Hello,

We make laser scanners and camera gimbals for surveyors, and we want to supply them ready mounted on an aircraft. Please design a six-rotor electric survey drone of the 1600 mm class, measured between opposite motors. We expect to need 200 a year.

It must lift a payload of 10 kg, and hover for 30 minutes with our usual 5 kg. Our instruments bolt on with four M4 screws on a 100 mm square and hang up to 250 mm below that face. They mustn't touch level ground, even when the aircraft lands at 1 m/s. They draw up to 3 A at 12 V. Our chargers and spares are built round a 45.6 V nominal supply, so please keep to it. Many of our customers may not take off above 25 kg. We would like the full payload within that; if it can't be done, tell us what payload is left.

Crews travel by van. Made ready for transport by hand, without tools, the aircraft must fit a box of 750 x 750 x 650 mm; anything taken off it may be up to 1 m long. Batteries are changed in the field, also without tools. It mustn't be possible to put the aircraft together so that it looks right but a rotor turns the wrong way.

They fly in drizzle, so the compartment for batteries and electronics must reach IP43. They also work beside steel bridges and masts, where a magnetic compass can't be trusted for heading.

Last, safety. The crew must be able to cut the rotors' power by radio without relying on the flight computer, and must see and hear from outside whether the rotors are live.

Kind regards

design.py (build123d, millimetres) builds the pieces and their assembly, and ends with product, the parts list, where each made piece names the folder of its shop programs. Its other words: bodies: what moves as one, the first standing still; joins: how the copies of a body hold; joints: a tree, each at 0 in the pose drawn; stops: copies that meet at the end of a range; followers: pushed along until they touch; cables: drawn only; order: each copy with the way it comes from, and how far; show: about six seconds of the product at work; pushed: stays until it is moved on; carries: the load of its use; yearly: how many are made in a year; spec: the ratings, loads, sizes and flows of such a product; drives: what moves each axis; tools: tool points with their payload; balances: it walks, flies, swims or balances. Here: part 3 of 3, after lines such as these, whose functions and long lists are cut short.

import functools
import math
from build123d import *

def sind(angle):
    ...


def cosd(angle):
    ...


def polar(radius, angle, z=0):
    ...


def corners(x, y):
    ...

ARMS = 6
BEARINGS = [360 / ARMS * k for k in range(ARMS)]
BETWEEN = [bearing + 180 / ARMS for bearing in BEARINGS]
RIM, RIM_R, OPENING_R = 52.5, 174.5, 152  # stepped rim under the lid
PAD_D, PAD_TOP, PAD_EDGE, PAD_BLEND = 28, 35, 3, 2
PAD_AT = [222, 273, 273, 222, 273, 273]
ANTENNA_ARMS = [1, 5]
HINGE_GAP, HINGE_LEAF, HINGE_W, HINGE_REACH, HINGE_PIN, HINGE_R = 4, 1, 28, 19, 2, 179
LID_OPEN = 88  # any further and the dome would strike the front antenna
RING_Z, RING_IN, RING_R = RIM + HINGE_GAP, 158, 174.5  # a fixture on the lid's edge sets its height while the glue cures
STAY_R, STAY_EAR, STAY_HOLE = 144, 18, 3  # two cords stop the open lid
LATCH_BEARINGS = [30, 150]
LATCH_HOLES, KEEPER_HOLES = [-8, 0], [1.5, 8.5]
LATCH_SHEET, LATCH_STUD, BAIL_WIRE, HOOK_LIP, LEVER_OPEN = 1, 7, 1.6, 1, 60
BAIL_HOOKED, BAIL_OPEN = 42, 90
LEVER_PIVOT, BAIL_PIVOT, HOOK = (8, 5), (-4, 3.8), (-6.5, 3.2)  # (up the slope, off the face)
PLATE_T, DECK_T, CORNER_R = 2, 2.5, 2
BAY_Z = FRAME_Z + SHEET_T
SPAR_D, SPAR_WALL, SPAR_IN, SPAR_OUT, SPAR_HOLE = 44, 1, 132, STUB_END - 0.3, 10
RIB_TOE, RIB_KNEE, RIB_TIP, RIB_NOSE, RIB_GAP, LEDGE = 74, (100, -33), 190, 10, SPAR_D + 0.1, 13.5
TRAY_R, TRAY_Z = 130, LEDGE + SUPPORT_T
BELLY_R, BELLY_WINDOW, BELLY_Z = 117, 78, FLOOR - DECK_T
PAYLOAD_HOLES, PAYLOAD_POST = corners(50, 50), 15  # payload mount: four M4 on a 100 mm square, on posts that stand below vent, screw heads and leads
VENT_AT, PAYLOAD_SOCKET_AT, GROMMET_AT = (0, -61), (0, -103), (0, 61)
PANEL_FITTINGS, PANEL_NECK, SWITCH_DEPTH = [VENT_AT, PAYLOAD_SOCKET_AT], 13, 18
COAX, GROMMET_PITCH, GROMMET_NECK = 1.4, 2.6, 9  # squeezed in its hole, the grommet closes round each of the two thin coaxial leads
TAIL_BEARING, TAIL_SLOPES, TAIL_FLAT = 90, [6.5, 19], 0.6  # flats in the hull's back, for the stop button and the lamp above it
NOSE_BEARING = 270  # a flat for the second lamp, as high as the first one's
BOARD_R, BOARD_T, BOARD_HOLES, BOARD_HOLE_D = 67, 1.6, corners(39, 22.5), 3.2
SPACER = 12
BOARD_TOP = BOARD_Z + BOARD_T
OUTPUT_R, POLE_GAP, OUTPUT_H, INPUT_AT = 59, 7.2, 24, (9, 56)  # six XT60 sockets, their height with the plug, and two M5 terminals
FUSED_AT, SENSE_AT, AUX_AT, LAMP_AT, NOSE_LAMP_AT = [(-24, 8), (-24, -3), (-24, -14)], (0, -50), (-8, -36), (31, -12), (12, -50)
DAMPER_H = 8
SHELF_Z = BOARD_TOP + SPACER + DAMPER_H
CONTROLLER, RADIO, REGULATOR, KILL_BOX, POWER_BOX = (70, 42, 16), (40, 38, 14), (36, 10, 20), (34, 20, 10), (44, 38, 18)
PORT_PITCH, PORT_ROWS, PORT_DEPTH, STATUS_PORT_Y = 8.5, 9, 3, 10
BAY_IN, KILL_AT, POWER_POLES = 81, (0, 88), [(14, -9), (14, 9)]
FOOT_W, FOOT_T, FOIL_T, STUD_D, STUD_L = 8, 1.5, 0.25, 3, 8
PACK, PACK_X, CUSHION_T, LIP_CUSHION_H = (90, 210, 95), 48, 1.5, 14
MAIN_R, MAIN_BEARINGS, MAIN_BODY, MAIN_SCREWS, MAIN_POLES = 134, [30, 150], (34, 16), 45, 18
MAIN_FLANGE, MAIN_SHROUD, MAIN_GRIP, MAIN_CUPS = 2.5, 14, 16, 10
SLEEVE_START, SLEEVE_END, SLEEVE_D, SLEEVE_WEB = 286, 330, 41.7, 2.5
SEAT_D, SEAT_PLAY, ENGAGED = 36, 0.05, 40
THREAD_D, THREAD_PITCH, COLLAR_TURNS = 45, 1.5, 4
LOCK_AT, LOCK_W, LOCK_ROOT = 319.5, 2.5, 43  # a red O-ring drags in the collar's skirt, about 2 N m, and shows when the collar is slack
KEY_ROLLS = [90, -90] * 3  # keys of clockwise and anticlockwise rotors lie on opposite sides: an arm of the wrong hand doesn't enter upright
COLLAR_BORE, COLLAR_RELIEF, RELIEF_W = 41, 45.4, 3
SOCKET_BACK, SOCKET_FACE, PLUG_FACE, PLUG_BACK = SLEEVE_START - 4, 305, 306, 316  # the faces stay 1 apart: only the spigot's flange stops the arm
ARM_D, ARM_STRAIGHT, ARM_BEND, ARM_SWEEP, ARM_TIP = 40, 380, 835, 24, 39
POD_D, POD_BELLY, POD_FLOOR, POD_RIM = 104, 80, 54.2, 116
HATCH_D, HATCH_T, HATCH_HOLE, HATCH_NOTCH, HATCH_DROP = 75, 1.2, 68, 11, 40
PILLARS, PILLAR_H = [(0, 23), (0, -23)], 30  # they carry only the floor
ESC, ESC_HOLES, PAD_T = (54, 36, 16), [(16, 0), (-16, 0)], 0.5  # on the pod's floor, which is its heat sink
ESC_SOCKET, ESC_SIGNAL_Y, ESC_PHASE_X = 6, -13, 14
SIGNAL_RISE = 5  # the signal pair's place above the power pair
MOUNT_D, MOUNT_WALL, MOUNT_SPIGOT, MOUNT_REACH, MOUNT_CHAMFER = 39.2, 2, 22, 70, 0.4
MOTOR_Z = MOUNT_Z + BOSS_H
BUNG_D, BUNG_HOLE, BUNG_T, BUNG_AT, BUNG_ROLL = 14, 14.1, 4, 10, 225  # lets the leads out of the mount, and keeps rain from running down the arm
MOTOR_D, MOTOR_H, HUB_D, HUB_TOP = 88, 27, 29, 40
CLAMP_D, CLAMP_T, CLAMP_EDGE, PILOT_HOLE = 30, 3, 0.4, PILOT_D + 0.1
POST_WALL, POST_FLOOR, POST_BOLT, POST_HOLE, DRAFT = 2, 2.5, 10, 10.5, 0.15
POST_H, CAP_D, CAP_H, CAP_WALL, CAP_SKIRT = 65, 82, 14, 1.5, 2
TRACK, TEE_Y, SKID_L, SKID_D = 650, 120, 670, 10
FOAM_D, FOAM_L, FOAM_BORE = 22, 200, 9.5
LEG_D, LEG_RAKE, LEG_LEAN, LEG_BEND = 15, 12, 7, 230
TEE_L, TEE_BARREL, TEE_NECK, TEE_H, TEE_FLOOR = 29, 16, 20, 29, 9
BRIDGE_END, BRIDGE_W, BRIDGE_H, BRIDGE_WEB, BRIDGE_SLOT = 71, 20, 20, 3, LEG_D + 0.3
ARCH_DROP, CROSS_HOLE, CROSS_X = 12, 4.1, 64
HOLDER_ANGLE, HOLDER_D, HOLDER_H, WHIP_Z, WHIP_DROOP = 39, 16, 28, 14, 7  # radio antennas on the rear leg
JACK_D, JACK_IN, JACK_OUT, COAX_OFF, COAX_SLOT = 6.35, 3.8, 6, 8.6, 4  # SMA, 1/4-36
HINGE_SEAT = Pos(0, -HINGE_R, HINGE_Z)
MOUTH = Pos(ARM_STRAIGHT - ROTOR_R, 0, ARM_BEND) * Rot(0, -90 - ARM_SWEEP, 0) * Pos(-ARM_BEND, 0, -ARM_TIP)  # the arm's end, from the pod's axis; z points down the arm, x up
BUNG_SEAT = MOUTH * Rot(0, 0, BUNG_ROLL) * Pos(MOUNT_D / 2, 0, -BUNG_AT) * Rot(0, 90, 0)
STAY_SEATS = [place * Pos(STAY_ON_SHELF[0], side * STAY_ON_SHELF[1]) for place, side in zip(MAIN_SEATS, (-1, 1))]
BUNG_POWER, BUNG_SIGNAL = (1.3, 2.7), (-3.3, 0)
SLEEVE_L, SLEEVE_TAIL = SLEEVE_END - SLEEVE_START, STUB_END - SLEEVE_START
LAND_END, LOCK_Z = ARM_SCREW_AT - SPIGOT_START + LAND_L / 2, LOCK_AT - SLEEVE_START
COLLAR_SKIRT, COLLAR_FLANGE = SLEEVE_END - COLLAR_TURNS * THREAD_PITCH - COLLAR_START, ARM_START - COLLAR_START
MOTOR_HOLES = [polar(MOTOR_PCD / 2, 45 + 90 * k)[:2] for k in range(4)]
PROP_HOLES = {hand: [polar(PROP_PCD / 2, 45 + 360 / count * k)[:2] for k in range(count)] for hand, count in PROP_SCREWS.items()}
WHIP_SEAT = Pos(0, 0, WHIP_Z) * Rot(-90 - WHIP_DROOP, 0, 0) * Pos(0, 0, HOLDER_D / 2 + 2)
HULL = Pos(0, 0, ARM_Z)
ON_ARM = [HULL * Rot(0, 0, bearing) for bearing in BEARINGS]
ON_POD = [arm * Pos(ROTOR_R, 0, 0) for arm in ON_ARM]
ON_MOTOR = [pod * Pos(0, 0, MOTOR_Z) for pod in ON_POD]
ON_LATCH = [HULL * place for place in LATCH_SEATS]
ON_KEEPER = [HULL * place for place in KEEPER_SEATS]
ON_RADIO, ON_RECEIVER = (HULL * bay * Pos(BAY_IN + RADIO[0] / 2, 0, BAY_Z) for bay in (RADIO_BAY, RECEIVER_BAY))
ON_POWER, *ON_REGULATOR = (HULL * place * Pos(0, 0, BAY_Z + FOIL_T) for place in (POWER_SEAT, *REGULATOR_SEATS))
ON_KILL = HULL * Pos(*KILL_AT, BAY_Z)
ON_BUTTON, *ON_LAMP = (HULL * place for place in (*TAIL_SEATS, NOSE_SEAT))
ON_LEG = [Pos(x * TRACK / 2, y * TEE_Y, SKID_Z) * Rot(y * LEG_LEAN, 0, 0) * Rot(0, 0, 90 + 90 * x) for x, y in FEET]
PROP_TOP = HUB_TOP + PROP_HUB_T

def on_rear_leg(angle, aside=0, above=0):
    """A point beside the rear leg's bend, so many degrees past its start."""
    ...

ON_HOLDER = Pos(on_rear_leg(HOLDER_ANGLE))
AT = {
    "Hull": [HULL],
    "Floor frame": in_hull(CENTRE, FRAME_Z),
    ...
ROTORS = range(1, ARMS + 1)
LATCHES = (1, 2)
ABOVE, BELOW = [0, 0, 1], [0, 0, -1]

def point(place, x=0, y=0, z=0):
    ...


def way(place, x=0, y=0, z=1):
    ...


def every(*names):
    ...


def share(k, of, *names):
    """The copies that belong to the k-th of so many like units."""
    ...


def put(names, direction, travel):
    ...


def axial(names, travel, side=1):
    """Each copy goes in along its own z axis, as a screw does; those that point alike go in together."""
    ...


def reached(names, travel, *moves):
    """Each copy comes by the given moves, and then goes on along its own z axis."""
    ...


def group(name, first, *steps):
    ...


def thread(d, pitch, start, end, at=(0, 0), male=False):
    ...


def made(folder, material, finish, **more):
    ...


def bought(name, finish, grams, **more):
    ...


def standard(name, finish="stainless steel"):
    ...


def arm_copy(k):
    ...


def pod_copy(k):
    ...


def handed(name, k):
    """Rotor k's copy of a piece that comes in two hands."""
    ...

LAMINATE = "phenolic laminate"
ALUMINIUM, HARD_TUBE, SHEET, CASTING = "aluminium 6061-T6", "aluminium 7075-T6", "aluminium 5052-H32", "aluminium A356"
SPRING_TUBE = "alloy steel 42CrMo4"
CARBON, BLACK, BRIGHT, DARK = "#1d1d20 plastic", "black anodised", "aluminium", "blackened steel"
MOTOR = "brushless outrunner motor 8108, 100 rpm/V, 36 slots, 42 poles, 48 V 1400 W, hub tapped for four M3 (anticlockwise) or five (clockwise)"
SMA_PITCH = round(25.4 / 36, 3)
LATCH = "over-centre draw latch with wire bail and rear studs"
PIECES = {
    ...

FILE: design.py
    "Belly plate": made("belly_plate", LAMINATE, CARBON),
    "Controller plate": made("controller_plate", LAMINATE, CARBON),
    "Plug carrier": made("plug_carrier", LAMINATE, CARBON),
    "Power board": made("power_board", "FR4", "green"),
    "Hull sleeve": made("sleeve", ALUMINIUM, BLACK, threads=[thread(THREAD_D, THREAD_PITCH, LOCK_Z + LOCK_W, SLEEVE_L, male=True)]),
    "Arm spigot": made("spigot", ALUMINIUM, BLACK),
    "Collar": made("collar", ALUMINIUM, BLACK, threads=[thread(THREAD_D, THREAD_PITCH, COLLAR_SKIRT, COLLAR_FLANGE - RELIEF_W)]),
    "Arm bung": made("bung", "rubber EPDM", "black rubber"),
    "Motor mount": made("motor_mount", CASTING, BRIGHT),
    "Clamp plate CCW": made("clamp_plate_ccw", ALUMINIUM, BRIGHT),
    "Clamp plate CW": made("clamp_plate_cw", ALUMINIUM, BRIGHT),
    "Antenna post": made("antenna_post", "ASA", "white plastic"),
    "Antenna cap": made("antenna_cap", "PA12", "white paint"),
    "Whip holder": made("whip_holder", "PA12", "black paint"),
    "Leg arch": made("leg_arch", SPRING_TUBE, "black paint"),
    "Skid": made("skid", HARD_TUBE, BLACK),
    "Leg bridge": made("leg_bridge", ALUMINIUM, BLACK),
    "Tee": made("tee", CASTING, BRIGHT),
    "Red skid sleeve": made("skid_sleeve", "foam", "#ee1010 rubber"),
    "Black skid sleeve": made("skid_sleeve", "foam", "black rubber"),
    "Propeller CCW": bought("carbon propeller 28 x 9.2 inch, balanced, anticlockwise, drilled for four M3", "#3b3945 plastic", 88, material="carbon fibre"),
    "Propeller CW": bought("carbon propeller 28 x 9.2 inch, balanced, clockwise, drilled for five M3", "#3b3945 plastic", 88, material="carbon fibre"),
    "Motor base": bought(MOTOR, BLACK, 32, material="aluminium", threads=[thread(4, 0.7, 0, 8, at) for at in MOTOR_HOLES]),
    "Motor stator": bought(MOTOR, "copper", 112, material="steel"),
    "Motor bearing": bought(MOTOR, "steel", 7, material="steel"),
    **{f"Motor bell {name}": bought(MOTOR, BLACK, 92, material="aluminium", threads=[*[thread(3, 0.5, HUB_TOP, HUB_TOP - 8, at) for at in PROP_HOLES[hand]],
                                                                         thread(8, 1.25, PROP_TOP + CLAMP_T - 0.5, PROP_TOP + CLAMP_T - 15.5)]) for name, hand in (("CCW", 1), ("CW", -1))},

    "Speed controller": bought("potted brushless speed controller, 12 cells, 60 A", "#30343a paint", 62, material="aluminium",
                               threads=[thread(3, 0.5, 0, 6, at) for at in ESC_HOLES]),
    "Thermal pad": bought("thermal pad 50 x 34 x 0.5", "#8fa8c8 rubber", 2, material="silicone"),
    "Pillar": bought("hexagon standoff M3 x 30, male-female", BRIGHT, 2, material="aluminium",
                     threads=[thread(3, 0.5, 0, 7.5), thread(3, 0.5, PILLAR_H, PILLAR_H + 6, male=True)]),
    "Arm socket": bought("keyed blind-mate socket with locating peg, 2 poles 60 A and 2 signal poles", "#e8b820 plastic", 6, material="PA6"),
    "Arm plug": bought("keyed blind-mate plug with locating peg and floating contacts, 2 poles 60 A and 2 signal poles", "#e8b820 plastic", 6, material="PA6"),
    "Battery pack": bought("lithium polymer battery 6S 22.8 V 32 Ah with 200 A time-lag fuse, protection, balancer, thermistor and isolated CAN", "#2c2f36 plastic", 3600),
    "Pack cushion": bought("self-adhesive anti-slip foam pad 80 x 200 x 1.5", "black rubber", 3, material="foam"),
    "Lip cushion": bought("self-adhesive foam pad 50 x 14 x 1.5", "black rubber", 0.2, material="foam"),
    "Battery strap": bought("rubberised hook-and-loop battery strap 20 x 450", "#b02020 fabric", 7, material="fabric"),
    "Main socket": bought("keyed panel socket, two 10 mm poles 200 A and 4 signal poles", "#e8b820 plastic", 28, material="PA6"),
    "Main plug": bought("keyed anti-spark plug, two 10 mm poles 200 A and 4 signal poles", "#e8b820 plastic", 28, material="PA6"),
    "Flight controller": bought("flight controller with two IMUs and barometer, 5 V 3 W", "#4a4e56 paint", 66, material="aluminium"),
    "Power switch": bought("flanged solid-state power switch 60 V 200 A with soft start, enable loop and a fused 10 A auxiliary output", BLACK, 70, material="aluminium"),
    "Kill receiver": bought("remote stop receiver 900 MHz with a normally open, self-holding relay, status output and two supply inputs, 5 V 0.5 W", "black plastic", 12, material="ABS"),
    "Bus lamp": bought("sealed flashing panel lamp with sounder M12, 24 to 60 V 1 W", "#e02010 plastic", 6, threads=[thread(12, 1, 0, -PANEL_NECK, male=True)]),
    "Regulator foil": bought("thermal foil 0.25, cut to a regulator's foot", "#8fa8c8 rubber", 0.3, material="silicone"),
    "Switch foil": bought("thermal foil 0.25, cut to the power switch's foot", "#8fa8c8 rubber", 1, material="silicone"),
    "Radio": bought("16-channel control and telemetry radio 2.4 GHz, 5 V 2 W", BLACK, 32, material="aluminium"),
    "Satellite receiver": bought("two-antenna GNSS receiver, 5 V 1 W", BLACK, 32, material="aluminium"),
    "Satellite antenna": bought("active GNSS patch antenna with compass, 60 mm ground plane", "#d8c8a0 plastic", 35),
    "Stub antenna": bought("stub antenna 2.4 GHz, SMA", "black plastic", 4, threads=[thread(JACK_D, SMA_PITCH, 0, JACK_OUT + 0.5)]),
    "Whip antenna": bought("rubber whip antenna 900 MHz, SMA", "black plastic", 12, threads=[thread(JACK_D, SMA_PITCH, 0, JACK_OUT + 0.5)]),
    "Antenna jack": bought("SMA jack for thin coaxial cable", "brass", 2, material="brass", threads=[thread(JACK_D, SMA_PITCH, 0, JACK_OUT, male=True)]),
    "Post bolt": bought("hollow bolt M10 x 1 x 10, 6 mm hexagon right through", BRIGHT, 3, material="aluminium", threads=[thread(POST_BOLT, 1, 0, -10, male=True)]),
    "Post nut": standard("ISO4035 M10x1"),
    "Regulator 5 V": bought("flanged step-down regulator, 60 V to 5 V 3 A", "#30343a paint", 15, material="aluminium"),
    "Regulator 12 V": bought("flanged step-down regulator, 60 V to 12 V 4 A", "#30343a paint", 15, material="aluminium"),
    "Arming switch": bought("sealed latching push switch M12, 30 V 1 A", "black plastic", 5, threads=[thread(12, 1, 0, -PANEL_NECK, male=True)]),
    "Damper": bought("gel vibration damper 8 x 8, 0.3 N/mm, M3 male-female", "black rubber", 1.5,  # the controller rides at 20 Hz, well under the rotors' 38 to 130
                     threads=[thread(3, 0.5, 0, -6, male=True), thread(3, 0.5, DAMPER_H, DAMPER_H - 4.5)]),
    "Payload post": bought("hexagon standoff M4 x 15, 8 across, tapped through", BRIGHT, 2, material="aluminium", threads=[thread(4, 0.7, 0, PAYLOAD_POST)]),
    "Board standoff": bought("hexagon standoff M3 x 12, tapped through", BRIGHT, 0.6, material="aluminium", threads=[thread(3, 0.5, 0, SPACER)]),
    "Upper standoff": bought("hexagon standoff M3 x 12, male-female", BRIGHT, 0.8, material="aluminium",
                             threads=[thread(3, 0.5, 0, 7.5), thread(3, 0.5, SPACER, SPACER + 6, male=True)]),
    "Vent": bought("vent plug M12 with 0.3 mm stainless mesh", "black plastic", 2,  # it faces down, and is the barometer's static port
                   threads=[thread(12, 1, 0, -PANEL_NECK, male=True)]),
    "Payload socket": bought("M12 panel socket, 12 poles 1.5 A", "nickel", 12, threads=[thread(12, 1, 0, -PANEL_NECK, male=True)]),
    "Panel nut": bought("nylon lock nut M12 x 1, 17 across, 5 high", "black plastic", 0.8, material="PA6", threads=[thread(12, 1, 0, 5)]),
    "Grommet": bought("slit sealing grommet for an 8 mm hole and two 1.4 mm leads", "black rubber", 0.5, material="rubber"),
    "Hinge leaf": bought("loose-pin friction stop hinge 28 x 38, 0.3 N m, fixed leaf", "steel", 5, material="steel"),
    "Hinge flap": bought("loose-pin friction stop hinge 28 x 38, 0.3 N m, moving leaf", "steel", 4, material="steel"),
    "Latch base": bought(LATCH, "steel", 3, material="steel", threads=[thread(3, 0.5, 0, -LATCH_STUD, (0, y), True) for y in LATCH_HOLES]),
    "Latch lever": bought(LATCH, "steel", 5, material="steel"),
    "Latch bail": bought(LATCH, "steel", 1.6, material="steel"),
    "Latch keeper": bought("keeper for a draw latch", "steel", 3, material="steel"),
    "Skid plug": bought("ribbed end plug for 10 x 1.5 tube", "black plastic", 0.7, material="LDPE"),
    "Thumb screw": bought("knurled thumb screw M4 x 8", BLACK, 3, material="aluminium", threads=[thread(4, 0.7, 0, -8, male=True)]),
    "O-ring": {"bought": "ORING 35x1.5"},
    "Hinge pin": {"bought": "ISO2338 2x28"},
    "Lock ring": standard("ORING 42x1.5", "#d02020 rubber"),
    "Key pin": {"bought": "ISO2338 5x5"},
    **{name: standard("CLINCH M4", "zinc steel") for name in ("Press nut", "Ear nut")},
    "Support screw": standard("ISO10642 M4x8"),
    "Floor screw": standard("ISO7380 M5x16"),
    "Floor nut": standard("ISO7040 M5"),
    **{name: standard("ISO7380 M3x5", DARK) for name in ("Stub screw", "Arm screw", "Mount screw")},
    "Hub screw": bought("aluminium button screw M8 x 12", BLACK, 2.7, material="aluminium",  # a second hold on the clamp plate; the M3 screws carry the torque
                        threads=[thread(8, 1.25, 0, -12, male=True)]),
    "Cap screw": standard("TAPPING 2.2x6.5", DARK),
    "Module stud": standard("STUD M3x8", "zinc steel"),
    "Damper screw": standard("ISO7380 M3x6"),
    **{name: standard("ISO7380 M3x8") for name in ("Hinge screw", "Keeper screw")},
    "Controller screw": standard("ISO7380 M3x6"),
    **{name: standard("ISO10511 M3") for name in ("Main socket nut", "Module nut", "Hinge nut", "Latch nut", "Keeper nut")},
    "Main socket screw": standard("ISO7380 M3x10"),
    "Belly screw": standard("ISO7380 M3x12"),
    "Pod screw": standard("ISO7380 M3x6"),
    "Payload screw": standard("ISO7380 M4x8"),  # they wait in the posts for a payload plate 2 to 4 thick
    "Payload post screw": standard("ISO7380 M4x12"),
    "Motor screw": standard("ISO7380 M4x16"),
    "Propeller screw": standard("ISO10642 M3x16"),
    "Cross bolt": standard("ISO4762 M4x30"),
    "Cross nut": standard("ISO10511 M4"),
    "Set screw": standard("ISO4026 M3x3"),
}

RADIOS = every("Radio", "Satellite receiver", "Kill receiver")
BODIES = {"frame": ["Hull-1"], "lid": [*every("Lid", "Lid ring", "Hinge flap", "Latch keeper", "Keeper screw", "Keeper nut"), *share(2, 2, "Hinge screw", "Hinge nut")]}
JOINTS = [{"name": "lid", "type": "hinge", "on": "frame", "moves": "lid", "at": point(HULL * HINGE_SEAT), "axis": [1, 0, 0], "range": [0, LID_OPEN],
           "holds_by": ["Hinge flap-1", "Hinge pin-1"], "after": {**{f"latch {n}": LEVER_OPEN for n in LATCHES}, **{f"bail {n}": BAIL_OPEN for n in LATCHES}}}]
# A shut lever is held over centre by the gasket's push, and only an open one by the hand
for n, latch in zip(LATCHES, ON_LATCH):
    BODIES |= {f"lever {n}": [f"Latch lever-{n}"], f"bail {n}": [f"Latch bail-{n}"]}
    JOINTS += [
        {"name": f"latch {n}", "type": "hinge", "on": "frame", "moves": f"lever {n}", "at": point(latch, 0, *LEVER_PIVOT), "axis": way(latch, -1, 0, 0),
         "range": [0, LEVER_OPEN], "holds_by": "hand"},
        {"name": f"bail {n}", "type": "hinge", "on": f"lever {n}", "moves": f"bail {n}", "at": point(latch, 0, *BAIL_PIVOT), "axis": way(latch, 1, 0, 0), "slack": True}]
# A collar turns on the hull's thread; once off it, it leaves with its arm, on which it is captive
for k, arm_place, motor in zip(ROTORS, ON_ARM, ON_MOTOR):
    BODIES[f"arm {k}"] = [arm_copy(k), pod_copy(k),
                          *share(k, ARMS, "Arm spigot", "Plug carrier", "Arm plug", "O-ring", "Arm screw", "Arm bung", "Motor mount", "Mount screw", "Pillar", "Pod floor", "Pod screw",
                                 "Motor screw", "Thermal pad", "Speed controller", "Controller screw", "Motor base", "Motor stator", "Motor bearing")]
    BODIES[f"collar {k}"] = [f"Collar-{k}"]
    # the 27 propeller screws, four and five by turns, are shared out rightly too
    BODIES[f"rotor {k}"] = [*[handed(name, k) for name in ("Propeller", "Motor bell", "Clamp plate")], *share(k, ARMS, "Propeller screw", "Hub screw")]
    JOINTS += [
        {"name": f"arm {k}", "type": "slide", "on": "frame", "moves": f"arm {k}", "at": point(arm_place, SLEEVE_END), "axis": way(arm_place, 1, 0, 0), "range": [0, ENGAGED + 5],
         "comes_out": True, "after": {f"collar {k}": 360 * COLLAR_TURNS}, "holds_by": [f"Collar-{k}", f"Arm spigot-{k}"]},
        {"name": f"collar {k}", "type": "screw", "on": "frame", "moves": f"collar {k}", "at": point(arm_place, SLEEVE_END), "axis": way(arm_place, 1, 0, 0),
         "pitch": THREAD_PITCH, "range": [0, 360 * COLLAR_TURNS], "comes_out": True, "holds_by": [f"Collar-{k}", f"Lock ring-{k}"]},
        {"name": f"rotor {k}", "type": "hinge", "on": f"arm {k}", "moves": f"rotor {k}", "at": point(motor), "axis": ABOVE if k % 2 else BELOW}]

# Nylon is flamed before it is bonded. The arms' loads pass from metal to metal; the welds are TIG
# Screws without a lock nut go in with thread locker, which also seals those in stubs and arms; no join says so
JOINS = [
    *[[copy, "Hull-1", "glue"] for copy in every("Floor frame", "Spar", "Ladder bracket", "Gasket", "Post nut")],
    # the ribs are screwed to ring and floor frame; epoxy in the laps keeps them from slipping
    *[[plate, copy, "glue"] for copy in every("Rib") for plate in ("Tray support-1", "Floor frame-1")],
    *[[copy, "Tray support-1", "press"] for copy in every("Press nut")],
    # bedded on sealant round their holes, and held by their screws
    *[[copy, "Hull-1", "glue"] for copy in every("Belly plate", "Antenna post", "Hinge leaf", "Latch base")],
    *[[copy, "Lid-1", "glue"] for copy in every("Latch keeper")],
    ["Hinge flap-1", "Lid ring-1", "glue"],
    *[[copy, "Floor frame-1", "press"] for copy in every("Module stud")],
    # the light, cool units lie on mounting tape
    *[[copy, "Floor frame-1", "glue"] for copy in RADIOS],
    *[[f"Satellite antenna-{n}", f"Antenna post-{n}", "glue"] for n in (1, 2)],
    ["Flight controller-1", "Controller plate-1", "glue"],
    ["Lid ring-1", "Lid-1", "glue"],
    ["Hinge pin-1", "Hinge leaf-1", "press"],
    ["Whip holder-1", "Leg arch-1", "glue"],
    *[[copy, "Whip holder-1", "glue"] for copy in every("Antenna jack")],
    *[[f"Main plug-{n}", f"Main socket-{n}", "press"] for n in (1, 2)],  # held by their contact springs and pulled by hand
    *[[copy, f"Battery pack-{1 if x > 0 else 2}", "tie"] for copy, (x, y) in zip(every("Battery strap"), corners(1, 1))],
    *[[copy, "Tray-1", "glue"] for copy in every("Pack cushion", "Lip cushion")],
    *[[f"Battery pack-{n}", f"Pack cushion-{n}", "rests"] for n in (1, 2)],
    *[[tee, f"Leg arch-{n}", "glue"] for n in (1, 2) for tee in share(n, 2, "Tee")],
    *[[copy, f"Skid-{n % 2 + 1}", "press"] for n, copy in enumerate(every("Red skid sleeve", "Black skid sleeve", "Skid plug"))],
    *[join for k in ROTORS for join in (
        [f"Key pin-{k}", f"Hull sleeve-{k}", "press"], [f"Arm socket-{k}", f"Hull sleeve-{k}", "glue"], [f"Arm spigot-{k}", arm_copy(k), "glue"],
        [f"Plug carrier-{k}", f"Arm spigot-{k}", "glue"], [f"Arm plug-{k}", f"Plug carrier-{k}", "glue"], [f"O-ring-{k}", f"Arm spigot-{k}", "press"],
        [f"Motor mount-{k}", arm_copy(k), "glue"], [f"Arm bung-{k}", f"Motor mount-{k}", "glue"], [pod_copy(k), arm_copy(k), "glue"],
        [f"Spar-{k}", f"Rib-{k}", "weld"], [f"Hull sleeve-{k}", f"Spar-{k}", "glue"], [f"Lock ring-{k}", f"Hull sleeve-{k}", "press"],
        *[[copy, f"Rib-{k}", "press"] for copy in share(k, ARMS, "Ear nut")])],
]

ORDER = [{"put": ["Hull-1"]}, *put(every("Antenna post"), ABOVE, 10), *axial(every("Post bolt"), POST_H + 20)]
for copy, k in zip(every("Post nut"), ANTENNA_ARMS):
    ORDER += reached([copy], 16, list(polar(65, BEARINGS[k])))
ORDER += group("floor", ["Floor frame-1"], put(every("Module stud"), BELOW, STUD_L + 2)) + put(["@floor"], ABOVE, 130)
SPAR_DRAW, SPAR_LIFT, MOUNT_DRAW = SPAR_OUT - RIM_R, 26, MOUNT_SPIGOT + 6
for k, arm_place, b in zip(ROTORS, ON_ARM, BEARINGS):
    outward = way(arm_place, 1, 0, 0)
    ORDER += group(f"rib {k}", [f"Rib-{k}"], put([f"Spar-{k}"], outward, 62), axial(share(k, ARMS, "Ear nut"), 5))
    ORDER += [{"put": [f"@rib {k}"], "path": [list(polar(-SPAR_DRAW, b)), [0, 0, SPAR_LIFT], list(polar(-SPAR_LIFT, b)), [0, 0, 100]]}]
    ORDER += group(f"sleeve {k}", [f"Hull sleeve-{k}"], axial([f"Key pin-{k}"], 10), axial([f"Arm socket-{k}"], 55), axial([f"Lock ring-{k}"], 15))
    ORDER += put([f"@sleeve {k}"], outward, 45) + axial(share(k, ARMS, "Stub screw"), 8)
for n, latch, b in zip(LATCHES, ON_LATCH, LATCH_BEARINGS):
    ORDER += put(share(n, 2, "Latch base", "Latch lever", "Latch bail"), way(latch), 20) + reached(share(n, 2, "Latch nut"), 8, list(polar(-45, b)), [0, 0, 60])
ORDER += axial(every("Arming switch", "Bus lamp"), 22)
for copy, b in zip(every("Panel nut")[len(PANEL_FITTINGS):], (TAIL_BEARING, TAIL_BEARING, NOSE_BEARING)):
    ORDER += reached([copy], 20, list(polar(-30, b)), [0, 0, 70])
ORDER += [{"put": [copy], "path": [list(polar(-35, b)), [0, 0, 120]]} for copy, b in zip(every("Ladder bracket"), BETWEEN)]
ORDER += put(["Hinge leaf-1"], ABOVE, 10) + axial(share(1, 2, "Hinge screw"), 10) + reached(share(1, 2, "Hinge nut"), 7, [0, 30, 0], [0, 0, 40])
ORDER += put(["Belly plate-1"], BELOW, 10) + axial(every("Belly screw"), 15) + axial(every("Board standoff", "Payload post screw"), 115)
ORDER += axial(every("Payload post"), 10) + axial(every("Payload screw"), 10)
ORDER += axial(every("Vent", "Payload socket"), 22) + axial(every("Panel nut")[:len(PANEL_FITTINGS)], 115) + put(["Grommet-1"], BELOW, 12)
ORDER += put(every("Leg bridge"), BELOW, 10) + axial(every("Floor screw"), 125) + axial(every("Floor nut"), 12)
# The tees are glued on their bows, and the glue cures with the bows in their bridges and the skids through the tees
for n in (1, 2):
    steps = [put([tee], way(leg, -sind(LEG_RAKE), 0, -cosd(LEG_RAKE)), 25) for tee, leg in zip(share(n, 2, "Tee"), ON_LEG[2 * n - 2:])]
    if n == 1:
        steps += [put(["Whip holder-1"], way(ON_LEG[0], -cosd(LEG_RAKE + HOLDER_ANGLE), 0, sind(LEG_RAKE + HOLDER_ANGLE)), 25),
                  axial(every("Antenna jack"), 8), axial(every("Stub antenna", "Whip antenna"), 10)]
    ORDER += group(f"bow {n}", [f"Leg arch-{n}"], *steps) + put([f"@bow {n}"], BELOW, BRIDGE_H + 5)
ORDER += axial(every("Cross bolt"), 40) + axial(every("Cross nut"), 12) + put(every("Skid"), [0, -1, 0], SKID_L / 2 + TEE_Y + TEE_L) + axial(every("Set screw"), 5)
ORDER += axial(every("Red skid sleeve", "Black skid sleeve"), FOAM_L + 5) + axial(every("Skid plug"), 12)
ORDER += put(every("Regulator foil", "Switch foil"), ABOVE, 115) + put(every("Regulator 5 V", "Regulator 12 V", "Power switch"), ABOVE, 115) + axial(every("Module nut"), 115) + put(RADIOS, ABOVE, 115)
ORDER += [step for name in ("Power board", "Upper standoff", "Damper", "Controller plate", "Damper screw", "Flight controller") for step in put(every(name), ABOVE, 110)]
ORDER += put(every("Satellite antenna"), ABOVE, 15) + put(every("Antenna cap"), ABOVE, 15) + axial(every("Cap screw"), 8)
ORDER += group("support", ["Tray support-1"], axial(every("Press nut"), 5), axial(every("Main socket"), 15), axial(every("Main socket screw"), 30), axial(every("Main socket nut"), 12))
ORDER += put(["@support"], ABOVE, 70) + axial(every("Support screw"), 50) + put(["Tray-1"], ABOVE, 60) + axial(every("Thumb screw"), 55)
for k, arm_place in zip(ROTORS, ON_ARM):
    inward = way(arm_place, -1, 0, 0)
    ORDER += group(f"plug {k}", [f"Plug carrier-{k}"], put([f"Arm plug-{k}"], inward, 12))
    ORDER += group(f"spigot {k}", [f"Arm spigot-{k}"], put([f"@plug {k}"], inward, 25), put([f"O-ring-{k}"], inward, 45))
    ORDER += group(f"controller {k}", [f"Pod floor-{k}"], put([f"Thermal pad-{k}"], ABOVE, 10), put([f"Speed controller-{k}"], ABOVE, 10), axial(share(k, ARMS, "Controller screw"), 12))
    onward = way(ON_POD[k - 1] * MOUTH, z=-1)
    ORDER += group(f"mount {k}", [f"Motor mount-{k}"], axial([f"Arm bung-{k}"], 8))
    ORDER += group(f"arm {k}", [arm_copy(k)], put([f"Collar-{k}"], inward, 12), put([f"@spigot {k}"], inward, 62), axial(share(k, ARMS, "Arm screw"), 8), put([pod_copy(k)], onward, 35),
                   [{"put": [f"@mount {k}"], "path": [[round(MOUNT_DRAW * v, 3) for v in onward], [0, 0, 50]]}], axial([f"Mount screw-{k}"], 25),
                   put([*share(k, ARMS, "Motor base", "Motor stator", "Motor bearing"), handed("Motor bell", k)], ABOVE, 30), axial(share(k, ARMS, "Motor screw"), 50), put(share(k, ARMS, "Pillar"), BELOW, 40),
                   put([f"@controller {k}"], BELOW, HATCH_DROP), axial(share(k, ARMS, "Pod screw"), 12))
    ORDER += put([f"@arm {k}"], way(arm_place, 1, 0, 0), ENGAGED + 5)
ORDER += put([handed("Propeller", k) for k in ROTORS], ABOVE, 30) + axial(every("Clamp plate CCW", "Clamp plate CW"), 22)
ORDER += [step for name in ("Propeller screw", "Hub screw") for step in axial(every(name), 22)]
ORDER += put(every("Pack cushion"), ABOVE, 60) + axial(every("Lip cushion"), 10) + put(every("Battery pack"), ABOVE, 60) + [{"put": every("Battery strap"), "in_place": "threaded"}] + axial(every("Main plug"), 45) + put(["Gasket-1"], ABOVE, 60)
ORDER += group("lid", ["Lid-1"], put(every("Latch keeper")[:1], way(ON_KEEPER[0]), 10), put(every("Latch keeper")[1:], way(ON_KEEPER[1]), 10),
               axial(every("Keeper screw"), 10), axial(every("Keeper nut"), 8), put(["Lid ring-1"], BELOW, 10), put(["Hinge flap-1"], BELOW, 10),
               axial(share(2, 2, "Hinge screw"), 10), reached(share(2, 2, "Hinge nut"), 5.5, [0, 30, 0], [0, 0, -40]))
ORDER += [{"put": ["@lid"], "from": ABOVE, "travel": 70, "aside": {f"Latch bail-{n}": list(polar(20, b)) for n, b in zip(LATCHES, LATCH_BEARINGS)}}]
ORDER += axial(["Hinge pin-1"], HINGE_W + 5)


OUT, BACK = (1, 0, 0), (-1, 0, 0)
MAIN, POWER, AUX, RAIL, CORE, SHEATHED = 7, 3.5, 2.5, 1.8, 1.2, 3  # outer sizes of 6, 14, 16, 20 and 24 AWG, and of four cores in a sheath
LOOP_R, LOOP_END = 11, -16  # the service loops in the pods


def on(place, *points):
    """(position, direction) pairs of a cable's way, given in the frame of a place."""
    return [(point(place, *at), way(place, *heading)) for at, heading in points]


def backward(points):
    return [(at, [-v for v in heading]) for at, heading in reversed(points)]


def lead(d, colour, points, body="frame"):
    return {"d": d, "finish": f"{colour} rubber", "through": [[body, at, heading] for at, heading in points]}


def loom(colours, points, body="frame", d=CORE):
    """Cores of these colours, side by side along one way."""
    aside = [Vector(heading).cross(Vector(3, 5, 8)).normalized() * d for _, heading in points]
    return [lead(d, colour, [(list(Vector(at) + step * (n - (len(colours) - 1) / 2)), heading) for (at, heading), step in zip(points, aside)], body)
            for n, colour in enumerate(colours)]


def controller_port(n, side):
    """Out of the flight controller's socket that lies n pitches from the middle, on its +y or -y side."""
    return on(HULL, *[((n * PORT_PITCH, side * y, SHELF_Z + PLATE_T + CONTROLLER[2] / 2), (0, side, 0)) for y in (CONTROLLER[1] / 2 - PORT_DEPTH, CONTROLLER[1] / 2 + 6)])


def module_port(place, size, n, row=0):
    """Down into a module's socket that lies n pitches and so many rows from the middle."""
    return on(place, *[((n * PORT_PITCH, row * PORT_ROWS, size[2] + z), BELOW) for z in (1, -PORT_DEPTH)])


def round_bay(radius, z, turn, *bearings):
    """Round the power board inside the ribs; turn 1 is anticlockwise."""
    return on(HULL, *[(polar(radius, b, z), polar(turn, b + 90)) for b in bearings])


def along_spar(k, y, z, *stations):
    """Along arm k's axis. Where the key lies on the other side, the leads take half a turn before the connector and half a turn back behind it."""
    twist = KEY_ROLLS[k - 1] - KEY_ROLLS[0]
    return [on(ON_ARM[k - 1] * Rot(part * twist, 0, 0), ((x, y, z), OUT))[0] for x, part in stations]


def to_the_socket(k, y, z):
    return along_spar(k, y, z, (SPAR_IN, 0), (160, 0.25), (190, 0.5), (220, 0.75), (250, 1), (SOCKET_BACK, 1))


def up_the_arm(k, y, z, hole, radius):
    """From the coupling's plug into the motor mount, and out through a hole of its bung; y and z count from the arm's centre line."""
    bend = [((ARM_STRAIGHT + (ARM_BEND - z) * sind(a), y, ARM_BEND - (ARM_BEND - z) * cosd(a)), (cosd(a), 0, sind(a))) for a in (4, 14, ARM_SWEEP - 2)]
    bung = on(ON_POD[k - 1] * BUNG_SEAT * Pos(*hole), ((-radius, 0, -BUNG_T - radius), OUT), ((0, 0, -BUNG_T), ABOVE), ((0, 0, 0), ABOVE))
    return along_spar(k, y, z, (PLUG_BACK, 1), (340, 0.67), (360, 0.33), (ARM_STRAIGHT, 0)) + on(ON_ARM[k - 1], *bend) + bung


def round_the_pod(k, y, radius, *stations):
    """A service loop along the pod's wall, by (radius, bearing, height), and back into the speed controller's outer end."""
    return on(ON_POD[k - 1], *[(polar(r, b, z), polar(1, b + 90)) for r, b, z in stations],
              ((ESC_END + radius, y - radius, ESC_Z), (0, 1, 0)), ((ESC_END, y, ESC_Z), BACK), ((ESC_END - ESC_SOCKET, y, ESC_Z), BACK))


def phase_loop(k, n):
    """One of three phase leads, folded in a U beside the speed controller: 105 to 115 long, where the open floor needs 85."""
    x, y, end = ESC_PHASE_X + 6.3 * (n - 1), 30 + 3.7 * n, 18 - 9 * n
    low, middle, high, top = (ESC_Z + step * LOOP_R for step in range(4))
    return on(ON_POD[k - 1], ((x, ESC[1] / 2 - ESC_SOCKET, low), (0, 1, 0)), ((x, y - LOOP_R, low), (0, 1, 0)), ((x - LOOP_R, y, low), BACK), ((LOOP_END, y, low), BACK),
              ((LOOP_END - LOOP_R, y, middle), ABOVE), ((LOOP_END, y, high), OUT), ((end - LOOP_R, y, high), OUT), ((end, y, top), ABOVE), ((end, y, MOTOR_Z + 6.5), ABOVE))


def up_the_post(k, y):
    """Along the top of a spar, and up through its hole and the hollow bolt to the antenna."""
    return on(ON_ARM[k], ((RIB_KNEE[0], y, 11), OUT), ((PAD_AT[k] - 12, y, 11), OUT), ((PAD_AT[k], y, 23), ABOVE), ((PAD_AT[k], y, PAD_TOP + POST_H + POST_WALL), ABOVE))


def to_the_holder(side):
    """From under the board through the grommet, close under the belly, and over the back of the rear leg."""
    x, y, under = GROMMET_AT[0] + side * GROMMET_PITCH / 2, GROMMET_AT[1], BELLY_Z - 7
    spiral = ((76, side * 0.8 - 10.3, side * 0.8), (64, side * 0.8 - 6.8, 6.8), (53, side * 0.8, 9), (HOLDER_ANGLE + 6, side * 0.8, COAX_OFF))
    return [*on(HULL, ((x, BOARD_R, BAY_Z + 6), (0, -1, 0)), ((x, y, BAY_Z + 1), BELOW), ((x, y, BELLY_Z - 1.5), BELOW), ((x - 6, y + side * 0.8, under), BACK), ((4 - CROSS_X, y + side * 0.8 - 1, under), BACK)),
            *[(list(on_rear_leg(a, y, z)), way(ON_LEG[0], -sind(LEG_RAKE + a), 0, -cosd(LEG_RAKE + a))) for a, y, z in spiral]]


def into_payload_socket(x, y):
    return on(HULL, *[((PAYLOAD_SOCKET_AT[0] + x, PAYLOAD_SOCKET_AT[1] + y, BELLY_Z + PANEL_NECK + z), BELOW) for z in (6, 0)])


def into_the_tail(place, depth):
    """Through a window of the rear or front ladder bracket, into the back of the button or a lamp."""
    return on(place, ((0, 0, -depth - 8), ABOVE), ((0, 0, -depth), ABOVE))


# Rotors: a 28 x 9.2 propeller takes 0.035 N m a newton. At 26 kg, with 10 kg of payload, hover is 42.5 N and 1.5 N m of the rated 1.6; full thrust is 77 N and 2.7 N m, 1.8 g.
#   Where the law ends at 25 kg, the payload is 8.7 kg, or 10 with the 22 Ah packs that fit the same tray.
# Supply rails
#   45.6 V (52.2 V full), 70 A in hover at 26 kg, 95 A in a climb, 184 A for seconds: two packs in series, each with a 200 A time-lag fuse,
#     200 A plugs, 6 AWG leads, the 200 A power switch, ring lugs on the board's M5 terminals, shunts, the rotors' bus
#   45.6 V, 31 A peak for each rotor: 40 A board fuse, XT60 plug, 14 AWG pair, coupling's 60 A plug, 60 A speed controller, three phase leads to the stator
#   45.6 V from the rotors' bus: 2 A fuse F1 and a 24 AWG pair to the first 5 V regulator; 0.5 A fuse F10 and a 24 AWG pair to each lamp with its sounder
#   45.6 V auxiliary, from ahead of the power switch: 10 A fuse in it, 16 AWG pair, 10 A plug J13; 2 A fuses F2 and F3, 24 AWG pairs to the second 5 V and the 12 V regulator
#   5 V 3 A twice, with no lead, plug or fuse in common but the packs': each feeds one input of the flight controller and one of the kill receiver;
#     the controller feeds radio, receiver and compasses, the receiver its antennas
#   12 V 4 A: 20 AWG pair to the payload socket, three poles each way
# Signals at the flight controller: a throttle pair to each speed controller; volts and amperes from the board; cell voltages and temperature from each pack (CAN);
#   radio; receiver; the kill receiver's status; the compass on each post, at least 0.16 m from the main leads; shutter trigger, gimbal CAN and ground to the payload socket.
#   The receiver sends its time pulse to that socket, and takes the camera's exposure mark from it.
# Stop circuit: the power switch feeds the six rotors only while its enable loop is closed. The loop runs through the stop button and the kill receiver's relay,
#   and through no computer. The relay is held shut by its coil alone: it is open at power-up, drops when the button breaks the loop or both supplies fail,
#   and closes only on a fresh command by radio. So neither plugging in nor latching the button makes the rotors live; the crew does that from outside them.
#   Lamps and sounders in the hull's back and front hang on the rotors' bus itself, and warn whenever it is live. The status line reports link, relay and both supplies;
#   without it the controller refuses to start, or warns the pilot and lands. The rotors have no brakes or encoders.
POLARITY, SUPPLY, SIGNAL = (("red", 1), ("black", -1)), ("red", "black"), ("white", "black")
ESC_END, ESC_Z = ESC[0] / 2, POD_FLOOR + PAD_T + ESC[2] / 2
PLUG_TOP, LOOM_Z = MAIN_FLANGE + MAIN_SHROUD + MAIN_GRIP, BOARD_TOP + 12
ON_SHELF = [HULL * Rot(0, 0, b) for b in MAIN_BEARINGS]

CABLES = []
for k, arm_place, port in zip(ROTORS, ON_ARM, ((3.5, 1), (1.5, 1), (-0.5, 1), (-3.5, 1), (-1.5, -1), (2.5, -1))):
    for (colour, side), radius, stations in zip(POLARITY, (LOOP_R + POLE_GAP / 2, LOOP_R), (((43, 260, 65), (43.5, 310, ESC_Z)), ((38, 260, 69), (39, 305, 65)))):
        y, top = side * POLE_GAP / 2, BOARD_TOP + OUTPUT_H
        CABLES += [
            lead(POWER, colour, on(arm_place, ((OUTPUT_R, y, BOARD_TOP), ABOVE), ((OUTPUT_R, y, top), ABOVE), ((OUTPUT_R - top, y, 0), OUT)) + to_the_socket(k, y, 0)),
            lead(POWER, colour, up_the_arm(k, y, 0, (BUNG_POWER[0], -side * BUNG_POWER[1]), LOOP_R) + round_the_pod(k, y, radius, *stations), f"arm {k}")]
    CABLES += loom(SIGNAL, controller_port(*port) + on(arm_place, ((RIB_KNEE[0], 0, SIGNAL_RISE), OUT)) + to_the_socket(k, 0, SIGNAL_RISE))
    CABLES += loom(SIGNAL, up_the_arm(k, 0, SIGNAL_RISE, BUNG_SIGNAL, 7) + round_the_pod(k, ESC_SIGNAL_Y, 6, (45, 250, 76), (45, 300, 78)), f"arm {k}")
    CABLES += [lead(POWER, "black", phase_loop(k, n), f"arm {k}") for n in range(3)]
# Each pack's leads arch from its top to its plug, which stands free beside it; they are long enough to lay the plug on the pack
for pack, shelf, port in zip(AT["Battery pack"], ON_SHELF, (2.5, -1.5)):
    for d, colour, y in ((MAIN, "red", -MAIN_POLES / 2), (SHEATHED, "grey", 0), (MAIN, "black", MAIN_POLES / 2)):
        CABLES.append(lead(d, colour, on(pack, ((-y, -20, PACK[2]), ABOVE))
                           + on(shelf, ((MAIN_R - 55, y - math.copysign(16, pack.position.X), 143), (1, math.copysign(0.6, pack.position.X), -0.1)),
                                ((MAIN_R, y, 90), BELOW), ((MAIN_R, y, TRAY_Z + PLUG_TOP), BELOW))))
    CABLES.append(lead(SHEATHED, "grey", controller_port(port, 1) + on(shelf, ((95, 0, -3), OUT), ((MAIN_R - 11, 0, -3), OUT), ((MAIN_R, 0, TRAY_Z - MAIN_CUPS), ABOVE))))
PLUS_CUP, LINK_CUP, OTHER_LINK_CUP, MINUS_CUP = (on(shelf, ((MAIN_R, side * MAIN_POLES / 2, TRAY_Z - MAIN_CUPS), BELOW)) for shelf in ON_SHELF for side in (-1, 1))
POLE_IN, POLE_OUT = (on(ON_POWER, *[((x, y, POWER_BOX[2] - z), BELOW) for z in (2, 2 * PORT_DEPTH)]) for x, y in POWER_POLES)
TERMINAL = {side: on(HULL, ((side * (INPUT_AT[0] + 2), INPUT_AT[1] + 2, BOARD_TOP + 9), (-side, -1, 0))) for side in (1, -1)}
CABLES += [
    lead(MAIN, "red", PLUS_CUP + POLE_IN),
    lead(MAIN, "red", backward(POLE_OUT) + on(ON_SHELF[0], ((92, 12, -15), (-1, 0.3, -0.1))) + round_bay(76, -22, 1, 54) + TERMINAL[1]),
    lead(MAIN, "black", MINUS_CUP + on(ON_SHELF[1], ((105, 7, -21), (-1, -0.2, -0.1))) + round_bay(73, -28, -1, 122) + TERMINAL[-1]),
    lead(MAIN, "black", LINK_CUP + on(ON_SHELF[0], ((111, 14, -15.5), (-1, 0.5, 0))) + round_bay(88, -10, 1, 60, 90, 120)
         + on(ON_SHELF[1], ((111, -14, -15.5), (1, 0.5, 0))) + backward(OTHER_LINK_CUP)),  # series link
]
# Each 5 V regulator: in from the board, out to the flight controller and to the kill receiver
for k, ((x, y), regulator, n) in enumerate(zip(FUSED_AT, ON_REGULATOR, (-3.5, -2.5))):
    CABLES += loom(SUPPLY, on(HULL, ((x, y, BOARD_TOP), ABOVE), ((x - 11, y - 3 + 2 * k, LOOM_Z), (-1, 0.4 * k - 0.8, 0)), ((-50, -13 - 3 * k, LOOM_Z), (-1, -0.6, 0)))
                   + on(regulator, ((-17, 0, REGULATOR[2] + 9), OUT)) + module_port(regulator, REGULATOR, -1))
    CABLES += loom(SUPPLY, controller_port(n, -1) + on(regulator, ((-15, 0, REGULATOR[2] + 16), OUT)) + module_port(regulator, REGULATOR, 0))
    CABLES += loom(SUPPLY, backward(module_port(regulator, REGULATOR, 1)) + round_bay(88 - 3 * k, 3 * k - 22, -1, 188) + round_bay(78 + 3 * k, -34, -1, 160, 122)
                   + module_port(ON_KILL, KILL_BOX, -1, k - 0.5))
CABLES += [
    *loom(SUPPLY, backward(module_port(ON_POWER, POWER_BOX, -0.5)) + round_bay(80, -24, -1, 10) + round_bay(72, -28, -1, 335)
          + on(HULL, ((22, -38, -19), BACK), ((AUX_AT[0] + 10, AUX_AT[1], -17), BACK), ((*AUX_AT, -27), BELOW), ((*AUX_AT, BOARD_TOP), BELOW)), d=AUX),
    *loom(SUPPLY, on(HULL, ((*FUSED_AT[2], BOARD_TOP), ABOVE), ((-34, -10, LOOM_Z + 3), (-1, 0.8, 0))) + round_bay(58, LOOM_Z, -1, 155) + round_bay(84, -24, -1, 120)
          + on(ON_REGULATOR[2], ((-15, -4, REGULATOR[2] + 9), (1, 0.6, 0))) + module_port(ON_REGULATOR[2], REGULATOR, -1)),
    # enable loop, its status, and the lamps
    *loom(("yellow", "yellow"), backward(module_port(ON_POWER, POWER_BOX, 0.5)) + round_bay(88, -26, 1, 48, 68) + module_port(ON_KILL, KILL_BOX, 1, 0.5)),
    *loom(("yellow", "yellow"), backward(module_port(ON_KILL, KILL_BOX, 0, 0.5)) + on(HULL, ((3, 108, -17), (0.1, 1, 0.5))) + into_the_tail(ON_BUTTON, SWITCH_DEPTH)),
    *loom(SIGNAL, backward(module_port(ON_KILL, KILL_BOX, 1, -0.5)) + round_bay(81, -33, -1, 70, 45) + on(HULL, ((52, 22, -14), (-0.3, -1, 0.4)))
          + on(HULL, *[((CONTROLLER[0] / 2 + x, STATUS_PORT_Y, SHELF_Z + PLATE_T + CONTROLLER[2] / 2), BACK) for x in (4, -PORT_DEPTH)])),
    *loom(SUPPLY, on(HULL, ((*LAMP_AT, BOARD_TOP), ABOVE), ((33, -3, LOOM_Z + 3), (0.4, 1, 0))) + round_bay(58, LOOM_Z, 1, 22) + round_bay(82, -19, 1, 60)
          + on(HULL, ((10, 120, -4), (-0.4, 1, 0.4))) + into_the_tail(ON_LAMP[0], PANEL_NECK)),
    *loom(SUPPLY, on(HULL, ((*NOSE_LAMP_AT, BOARD_TOP), ABOVE), ((14, -66, -20), (0, -1, 0.4)), ((10, -120, -4), (-0.4, -1, 0.4)))
          + into_the_tail(ON_LAMP[1], PANEL_NECK)),
    *loom(("white", "black", "grey"), controller_port(-0.5, -1) + on(HULL, ((*SENSE_AT, -22), BELOW), ((*SENSE_AT, BOARD_TOP), BELOW))),
    lead(SHEATHED, "grey", controller_port(-2.5, 1) + on(HULL, ((-37, 44, -10), BACK)) + on(ON_RADIO, ((-19, -6, RADIO[2] + 21), (1, 0.2, -0.3))) + module_port(ON_RADIO, RADIO, -0.5)),
    lead(SHEATHED, "grey", controller_port(3.5, -1) + on(HULL, ((43, -41, -10), OUT)) + module_port(ON_RECEIVER, RADIO, -1.5)),

    # payload: supply, trigger and gimbal, time marks
    *loom(SUPPLY, backward(module_port(ON_REGULATOR[2], REGULATOR, 0)) + on(ON_REGULATOR[2], ((-12, -3, REGULATOR[2] + 14), (-1, -0.3, 0)))
          + round_bay(94, -27, 1, 120, 150, 180) + round_bay(92, -12, 1, 210) + round_bay(86, -22, 1, 250) + into_payload_socket(-2.5, -1), d=RAIL),
    lead(SHEATHED, "grey", controller_port(0.5, -1) + on(HULL, ((0, PAYLOAD_SOCKET_AT[1] + 24, -16), (0, -1, -0.3))) + into_payload_socket(0, 2.5)),
    *loom(SIGNAL, backward(module_port(ON_RECEIVER, RADIO, -0.5)) + round_bay(86, -24, -1, 310, 290) + into_payload_socket(2.5, -1)),
    # compasses and satellite antennas
    *[lead(SHEATHED, "grey", controller_port(*port) + up_the_post(k, side)) for k, port, side in zip(ANTENNA_ARMS, ((0.5, 1), (1.5, -1)), (1, -1))],
    lead(COAX, "black", backward(module_port(ON_RECEIVER, RADIO, 1.5)) + round_bay(88, -18, 1, 350) + round_bay(76, 6, 1, 20, 42) + up_the_post(ANTENNA_ARMS[0], -1.6)),
    lead(COAX, "black", backward(module_port(ON_RECEIVER, RADIO, 0.5)) + on(ON_ARM[ANTENNA_ARMS[1]], ((80, 20, 0), (0, -1, 0.5))) + up_the_post(ANTENNA_ARMS[1], 1.6)),
    # each coaxial lead enters its jack along the axis
    lead(COAX, "black", backward(module_port(ON_RADIO, RADIO, 0.5)) + round_bay(86, -35, -1, 135, 115) + on(HULL, ((-7, 75, -39), (1, -0.3, -0.8))) + to_the_holder(-1)
         + on(ON_HOLDER, ((4.5, 0.8, 16), BACK), ((0, 0, 20.5), ABOVE), ((0, 0, HOLDER_H - JACK_IN), ABOVE))),
    lead(COAX, "black", backward(module_port(ON_KILL, KILL_BOX, 0, -0.5)) + on(HULL, ((0.3, 78.5, -37), (0, -1, 0)), ((0.5, 73.3, -42), BELOW)) + to_the_holder(1)
         + on(ON_HOLDER, ((4.5, -1.2, 15.5), (-1, 0, -0.5))) + on(ON_HOLDER * WHIP_SEAT, ((0, 0, -JACK_IN - 3), ABOVE), ((0, 0, -JACK_IN), ABOVE))),
]
# The lid's stays: braided cord, knotted to the tray support and to an ear of the lid's ring. They lie in a loop beside the packs, and are taut at 88 degrees.
STAY_LOOP = (((138, 34, 33), (0, -1, 0)), ((128, -68, 34), (0, -1, 0)), ((116, -80, 34), BACK), ((104, -68, 34), (0, 1, 0)), ((104, 8, 36), (0, 1, 0)), ((122, 24, 40), OUT))
for side, place in zip((1, -1), STAY_SEATS):
    loop = on(HULL, *[((side * x, y, z), (side * u, v, w)) for (x, y, z), (u, v, w) in STAY_LOOP])
    cord = lead(1.5, "grey", on(HULL * place, ((0, 0, LEDGE), ABOVE), ((0, 0, TRAY_Z + 4), ABOVE)) + loop)
    cord["through"] += lead(1.5, "grey", on(HULL, *[((side * STAY_R, 0, z), ABOVE) for z in (RING_Z - 2, RING_Z + PLATE_T)]), "lid")["through"]
    CABLES.append(cord)


def all_rotors(turns):
    return {f"rotor {k}": 360 * turns for k in ROTORS}


def both(joint, angle):
    return {f"{joint} {n}": angle for n in LATCHES}


product = {
    "name": "Six-rotor survey drone",
    "yearly": 200,
    "pieces": PIECES,
    "bodies": BODIES,
    "joins": JOINS,
    "joints": JOINTS,
    "stops": [{"joint": "lid", "at": LID_OPEN, "between": ["Hinge flap-1", "Hinge leaf-1"]}],
    "followers": [{"joint": f"bail {n}", "between": [f"Latch bail-{n}", f"Latch keeper-{n}"], "pushed": True} for n in LATCHES],
    "drives": [{"joint": f"rotor {k}", "by": [f"Motor stator-{k}", handed("Motor bell", k)], "rated": 1.6, "peak": 3, "speed": 23400, "brake": False} for k in ROTORS],
    "tools": [{"on": "Payload post-1", "at": point(HULL, z=BELLY_Z - PAYLOAD_POST), "payload_kg": 10}],
    "balances": True,
    "cables": CABLES,
    "order": ORDER,
    "show": [
        {"move": both("latch", LEVER_OPEN), "seconds": 0.25},
        {"move": both("bail", BAIL_OPEN), "seconds": 0.2},
        {"move": {"lid": LID_OPEN}, "seconds": 0.8},
        {"move": {"lid": 0}, "seconds": 0.8},
        {"move": both("bail", BAIL_HOOKED), "seconds": 0.2},
        {"move": both("latch", 0) | both("bail", 0), "seconds": 0.25},
        {"move": all_rotors(1), "seconds": 1.2, "steady": True},
        {"move": all_rotors(7), "seconds": 3, "steady": True},
    ],
    "carries": [{"on": every("Payload post"), "newtons": 180}],  # 10 kg of payload at full thrust, 1.8 g
    "spec": {
        "grams": 14100,
        "volts": 45.6,
        "ip": 43,
        "mates": [["Belly plate-1", "holes 100"]],
        "loads": [{"on": "Motor mount-1", "newtons": 77, "way": ABOVE}],  # full thrust, 1.8 g at 26 kg, on one of six like arms
    },
}
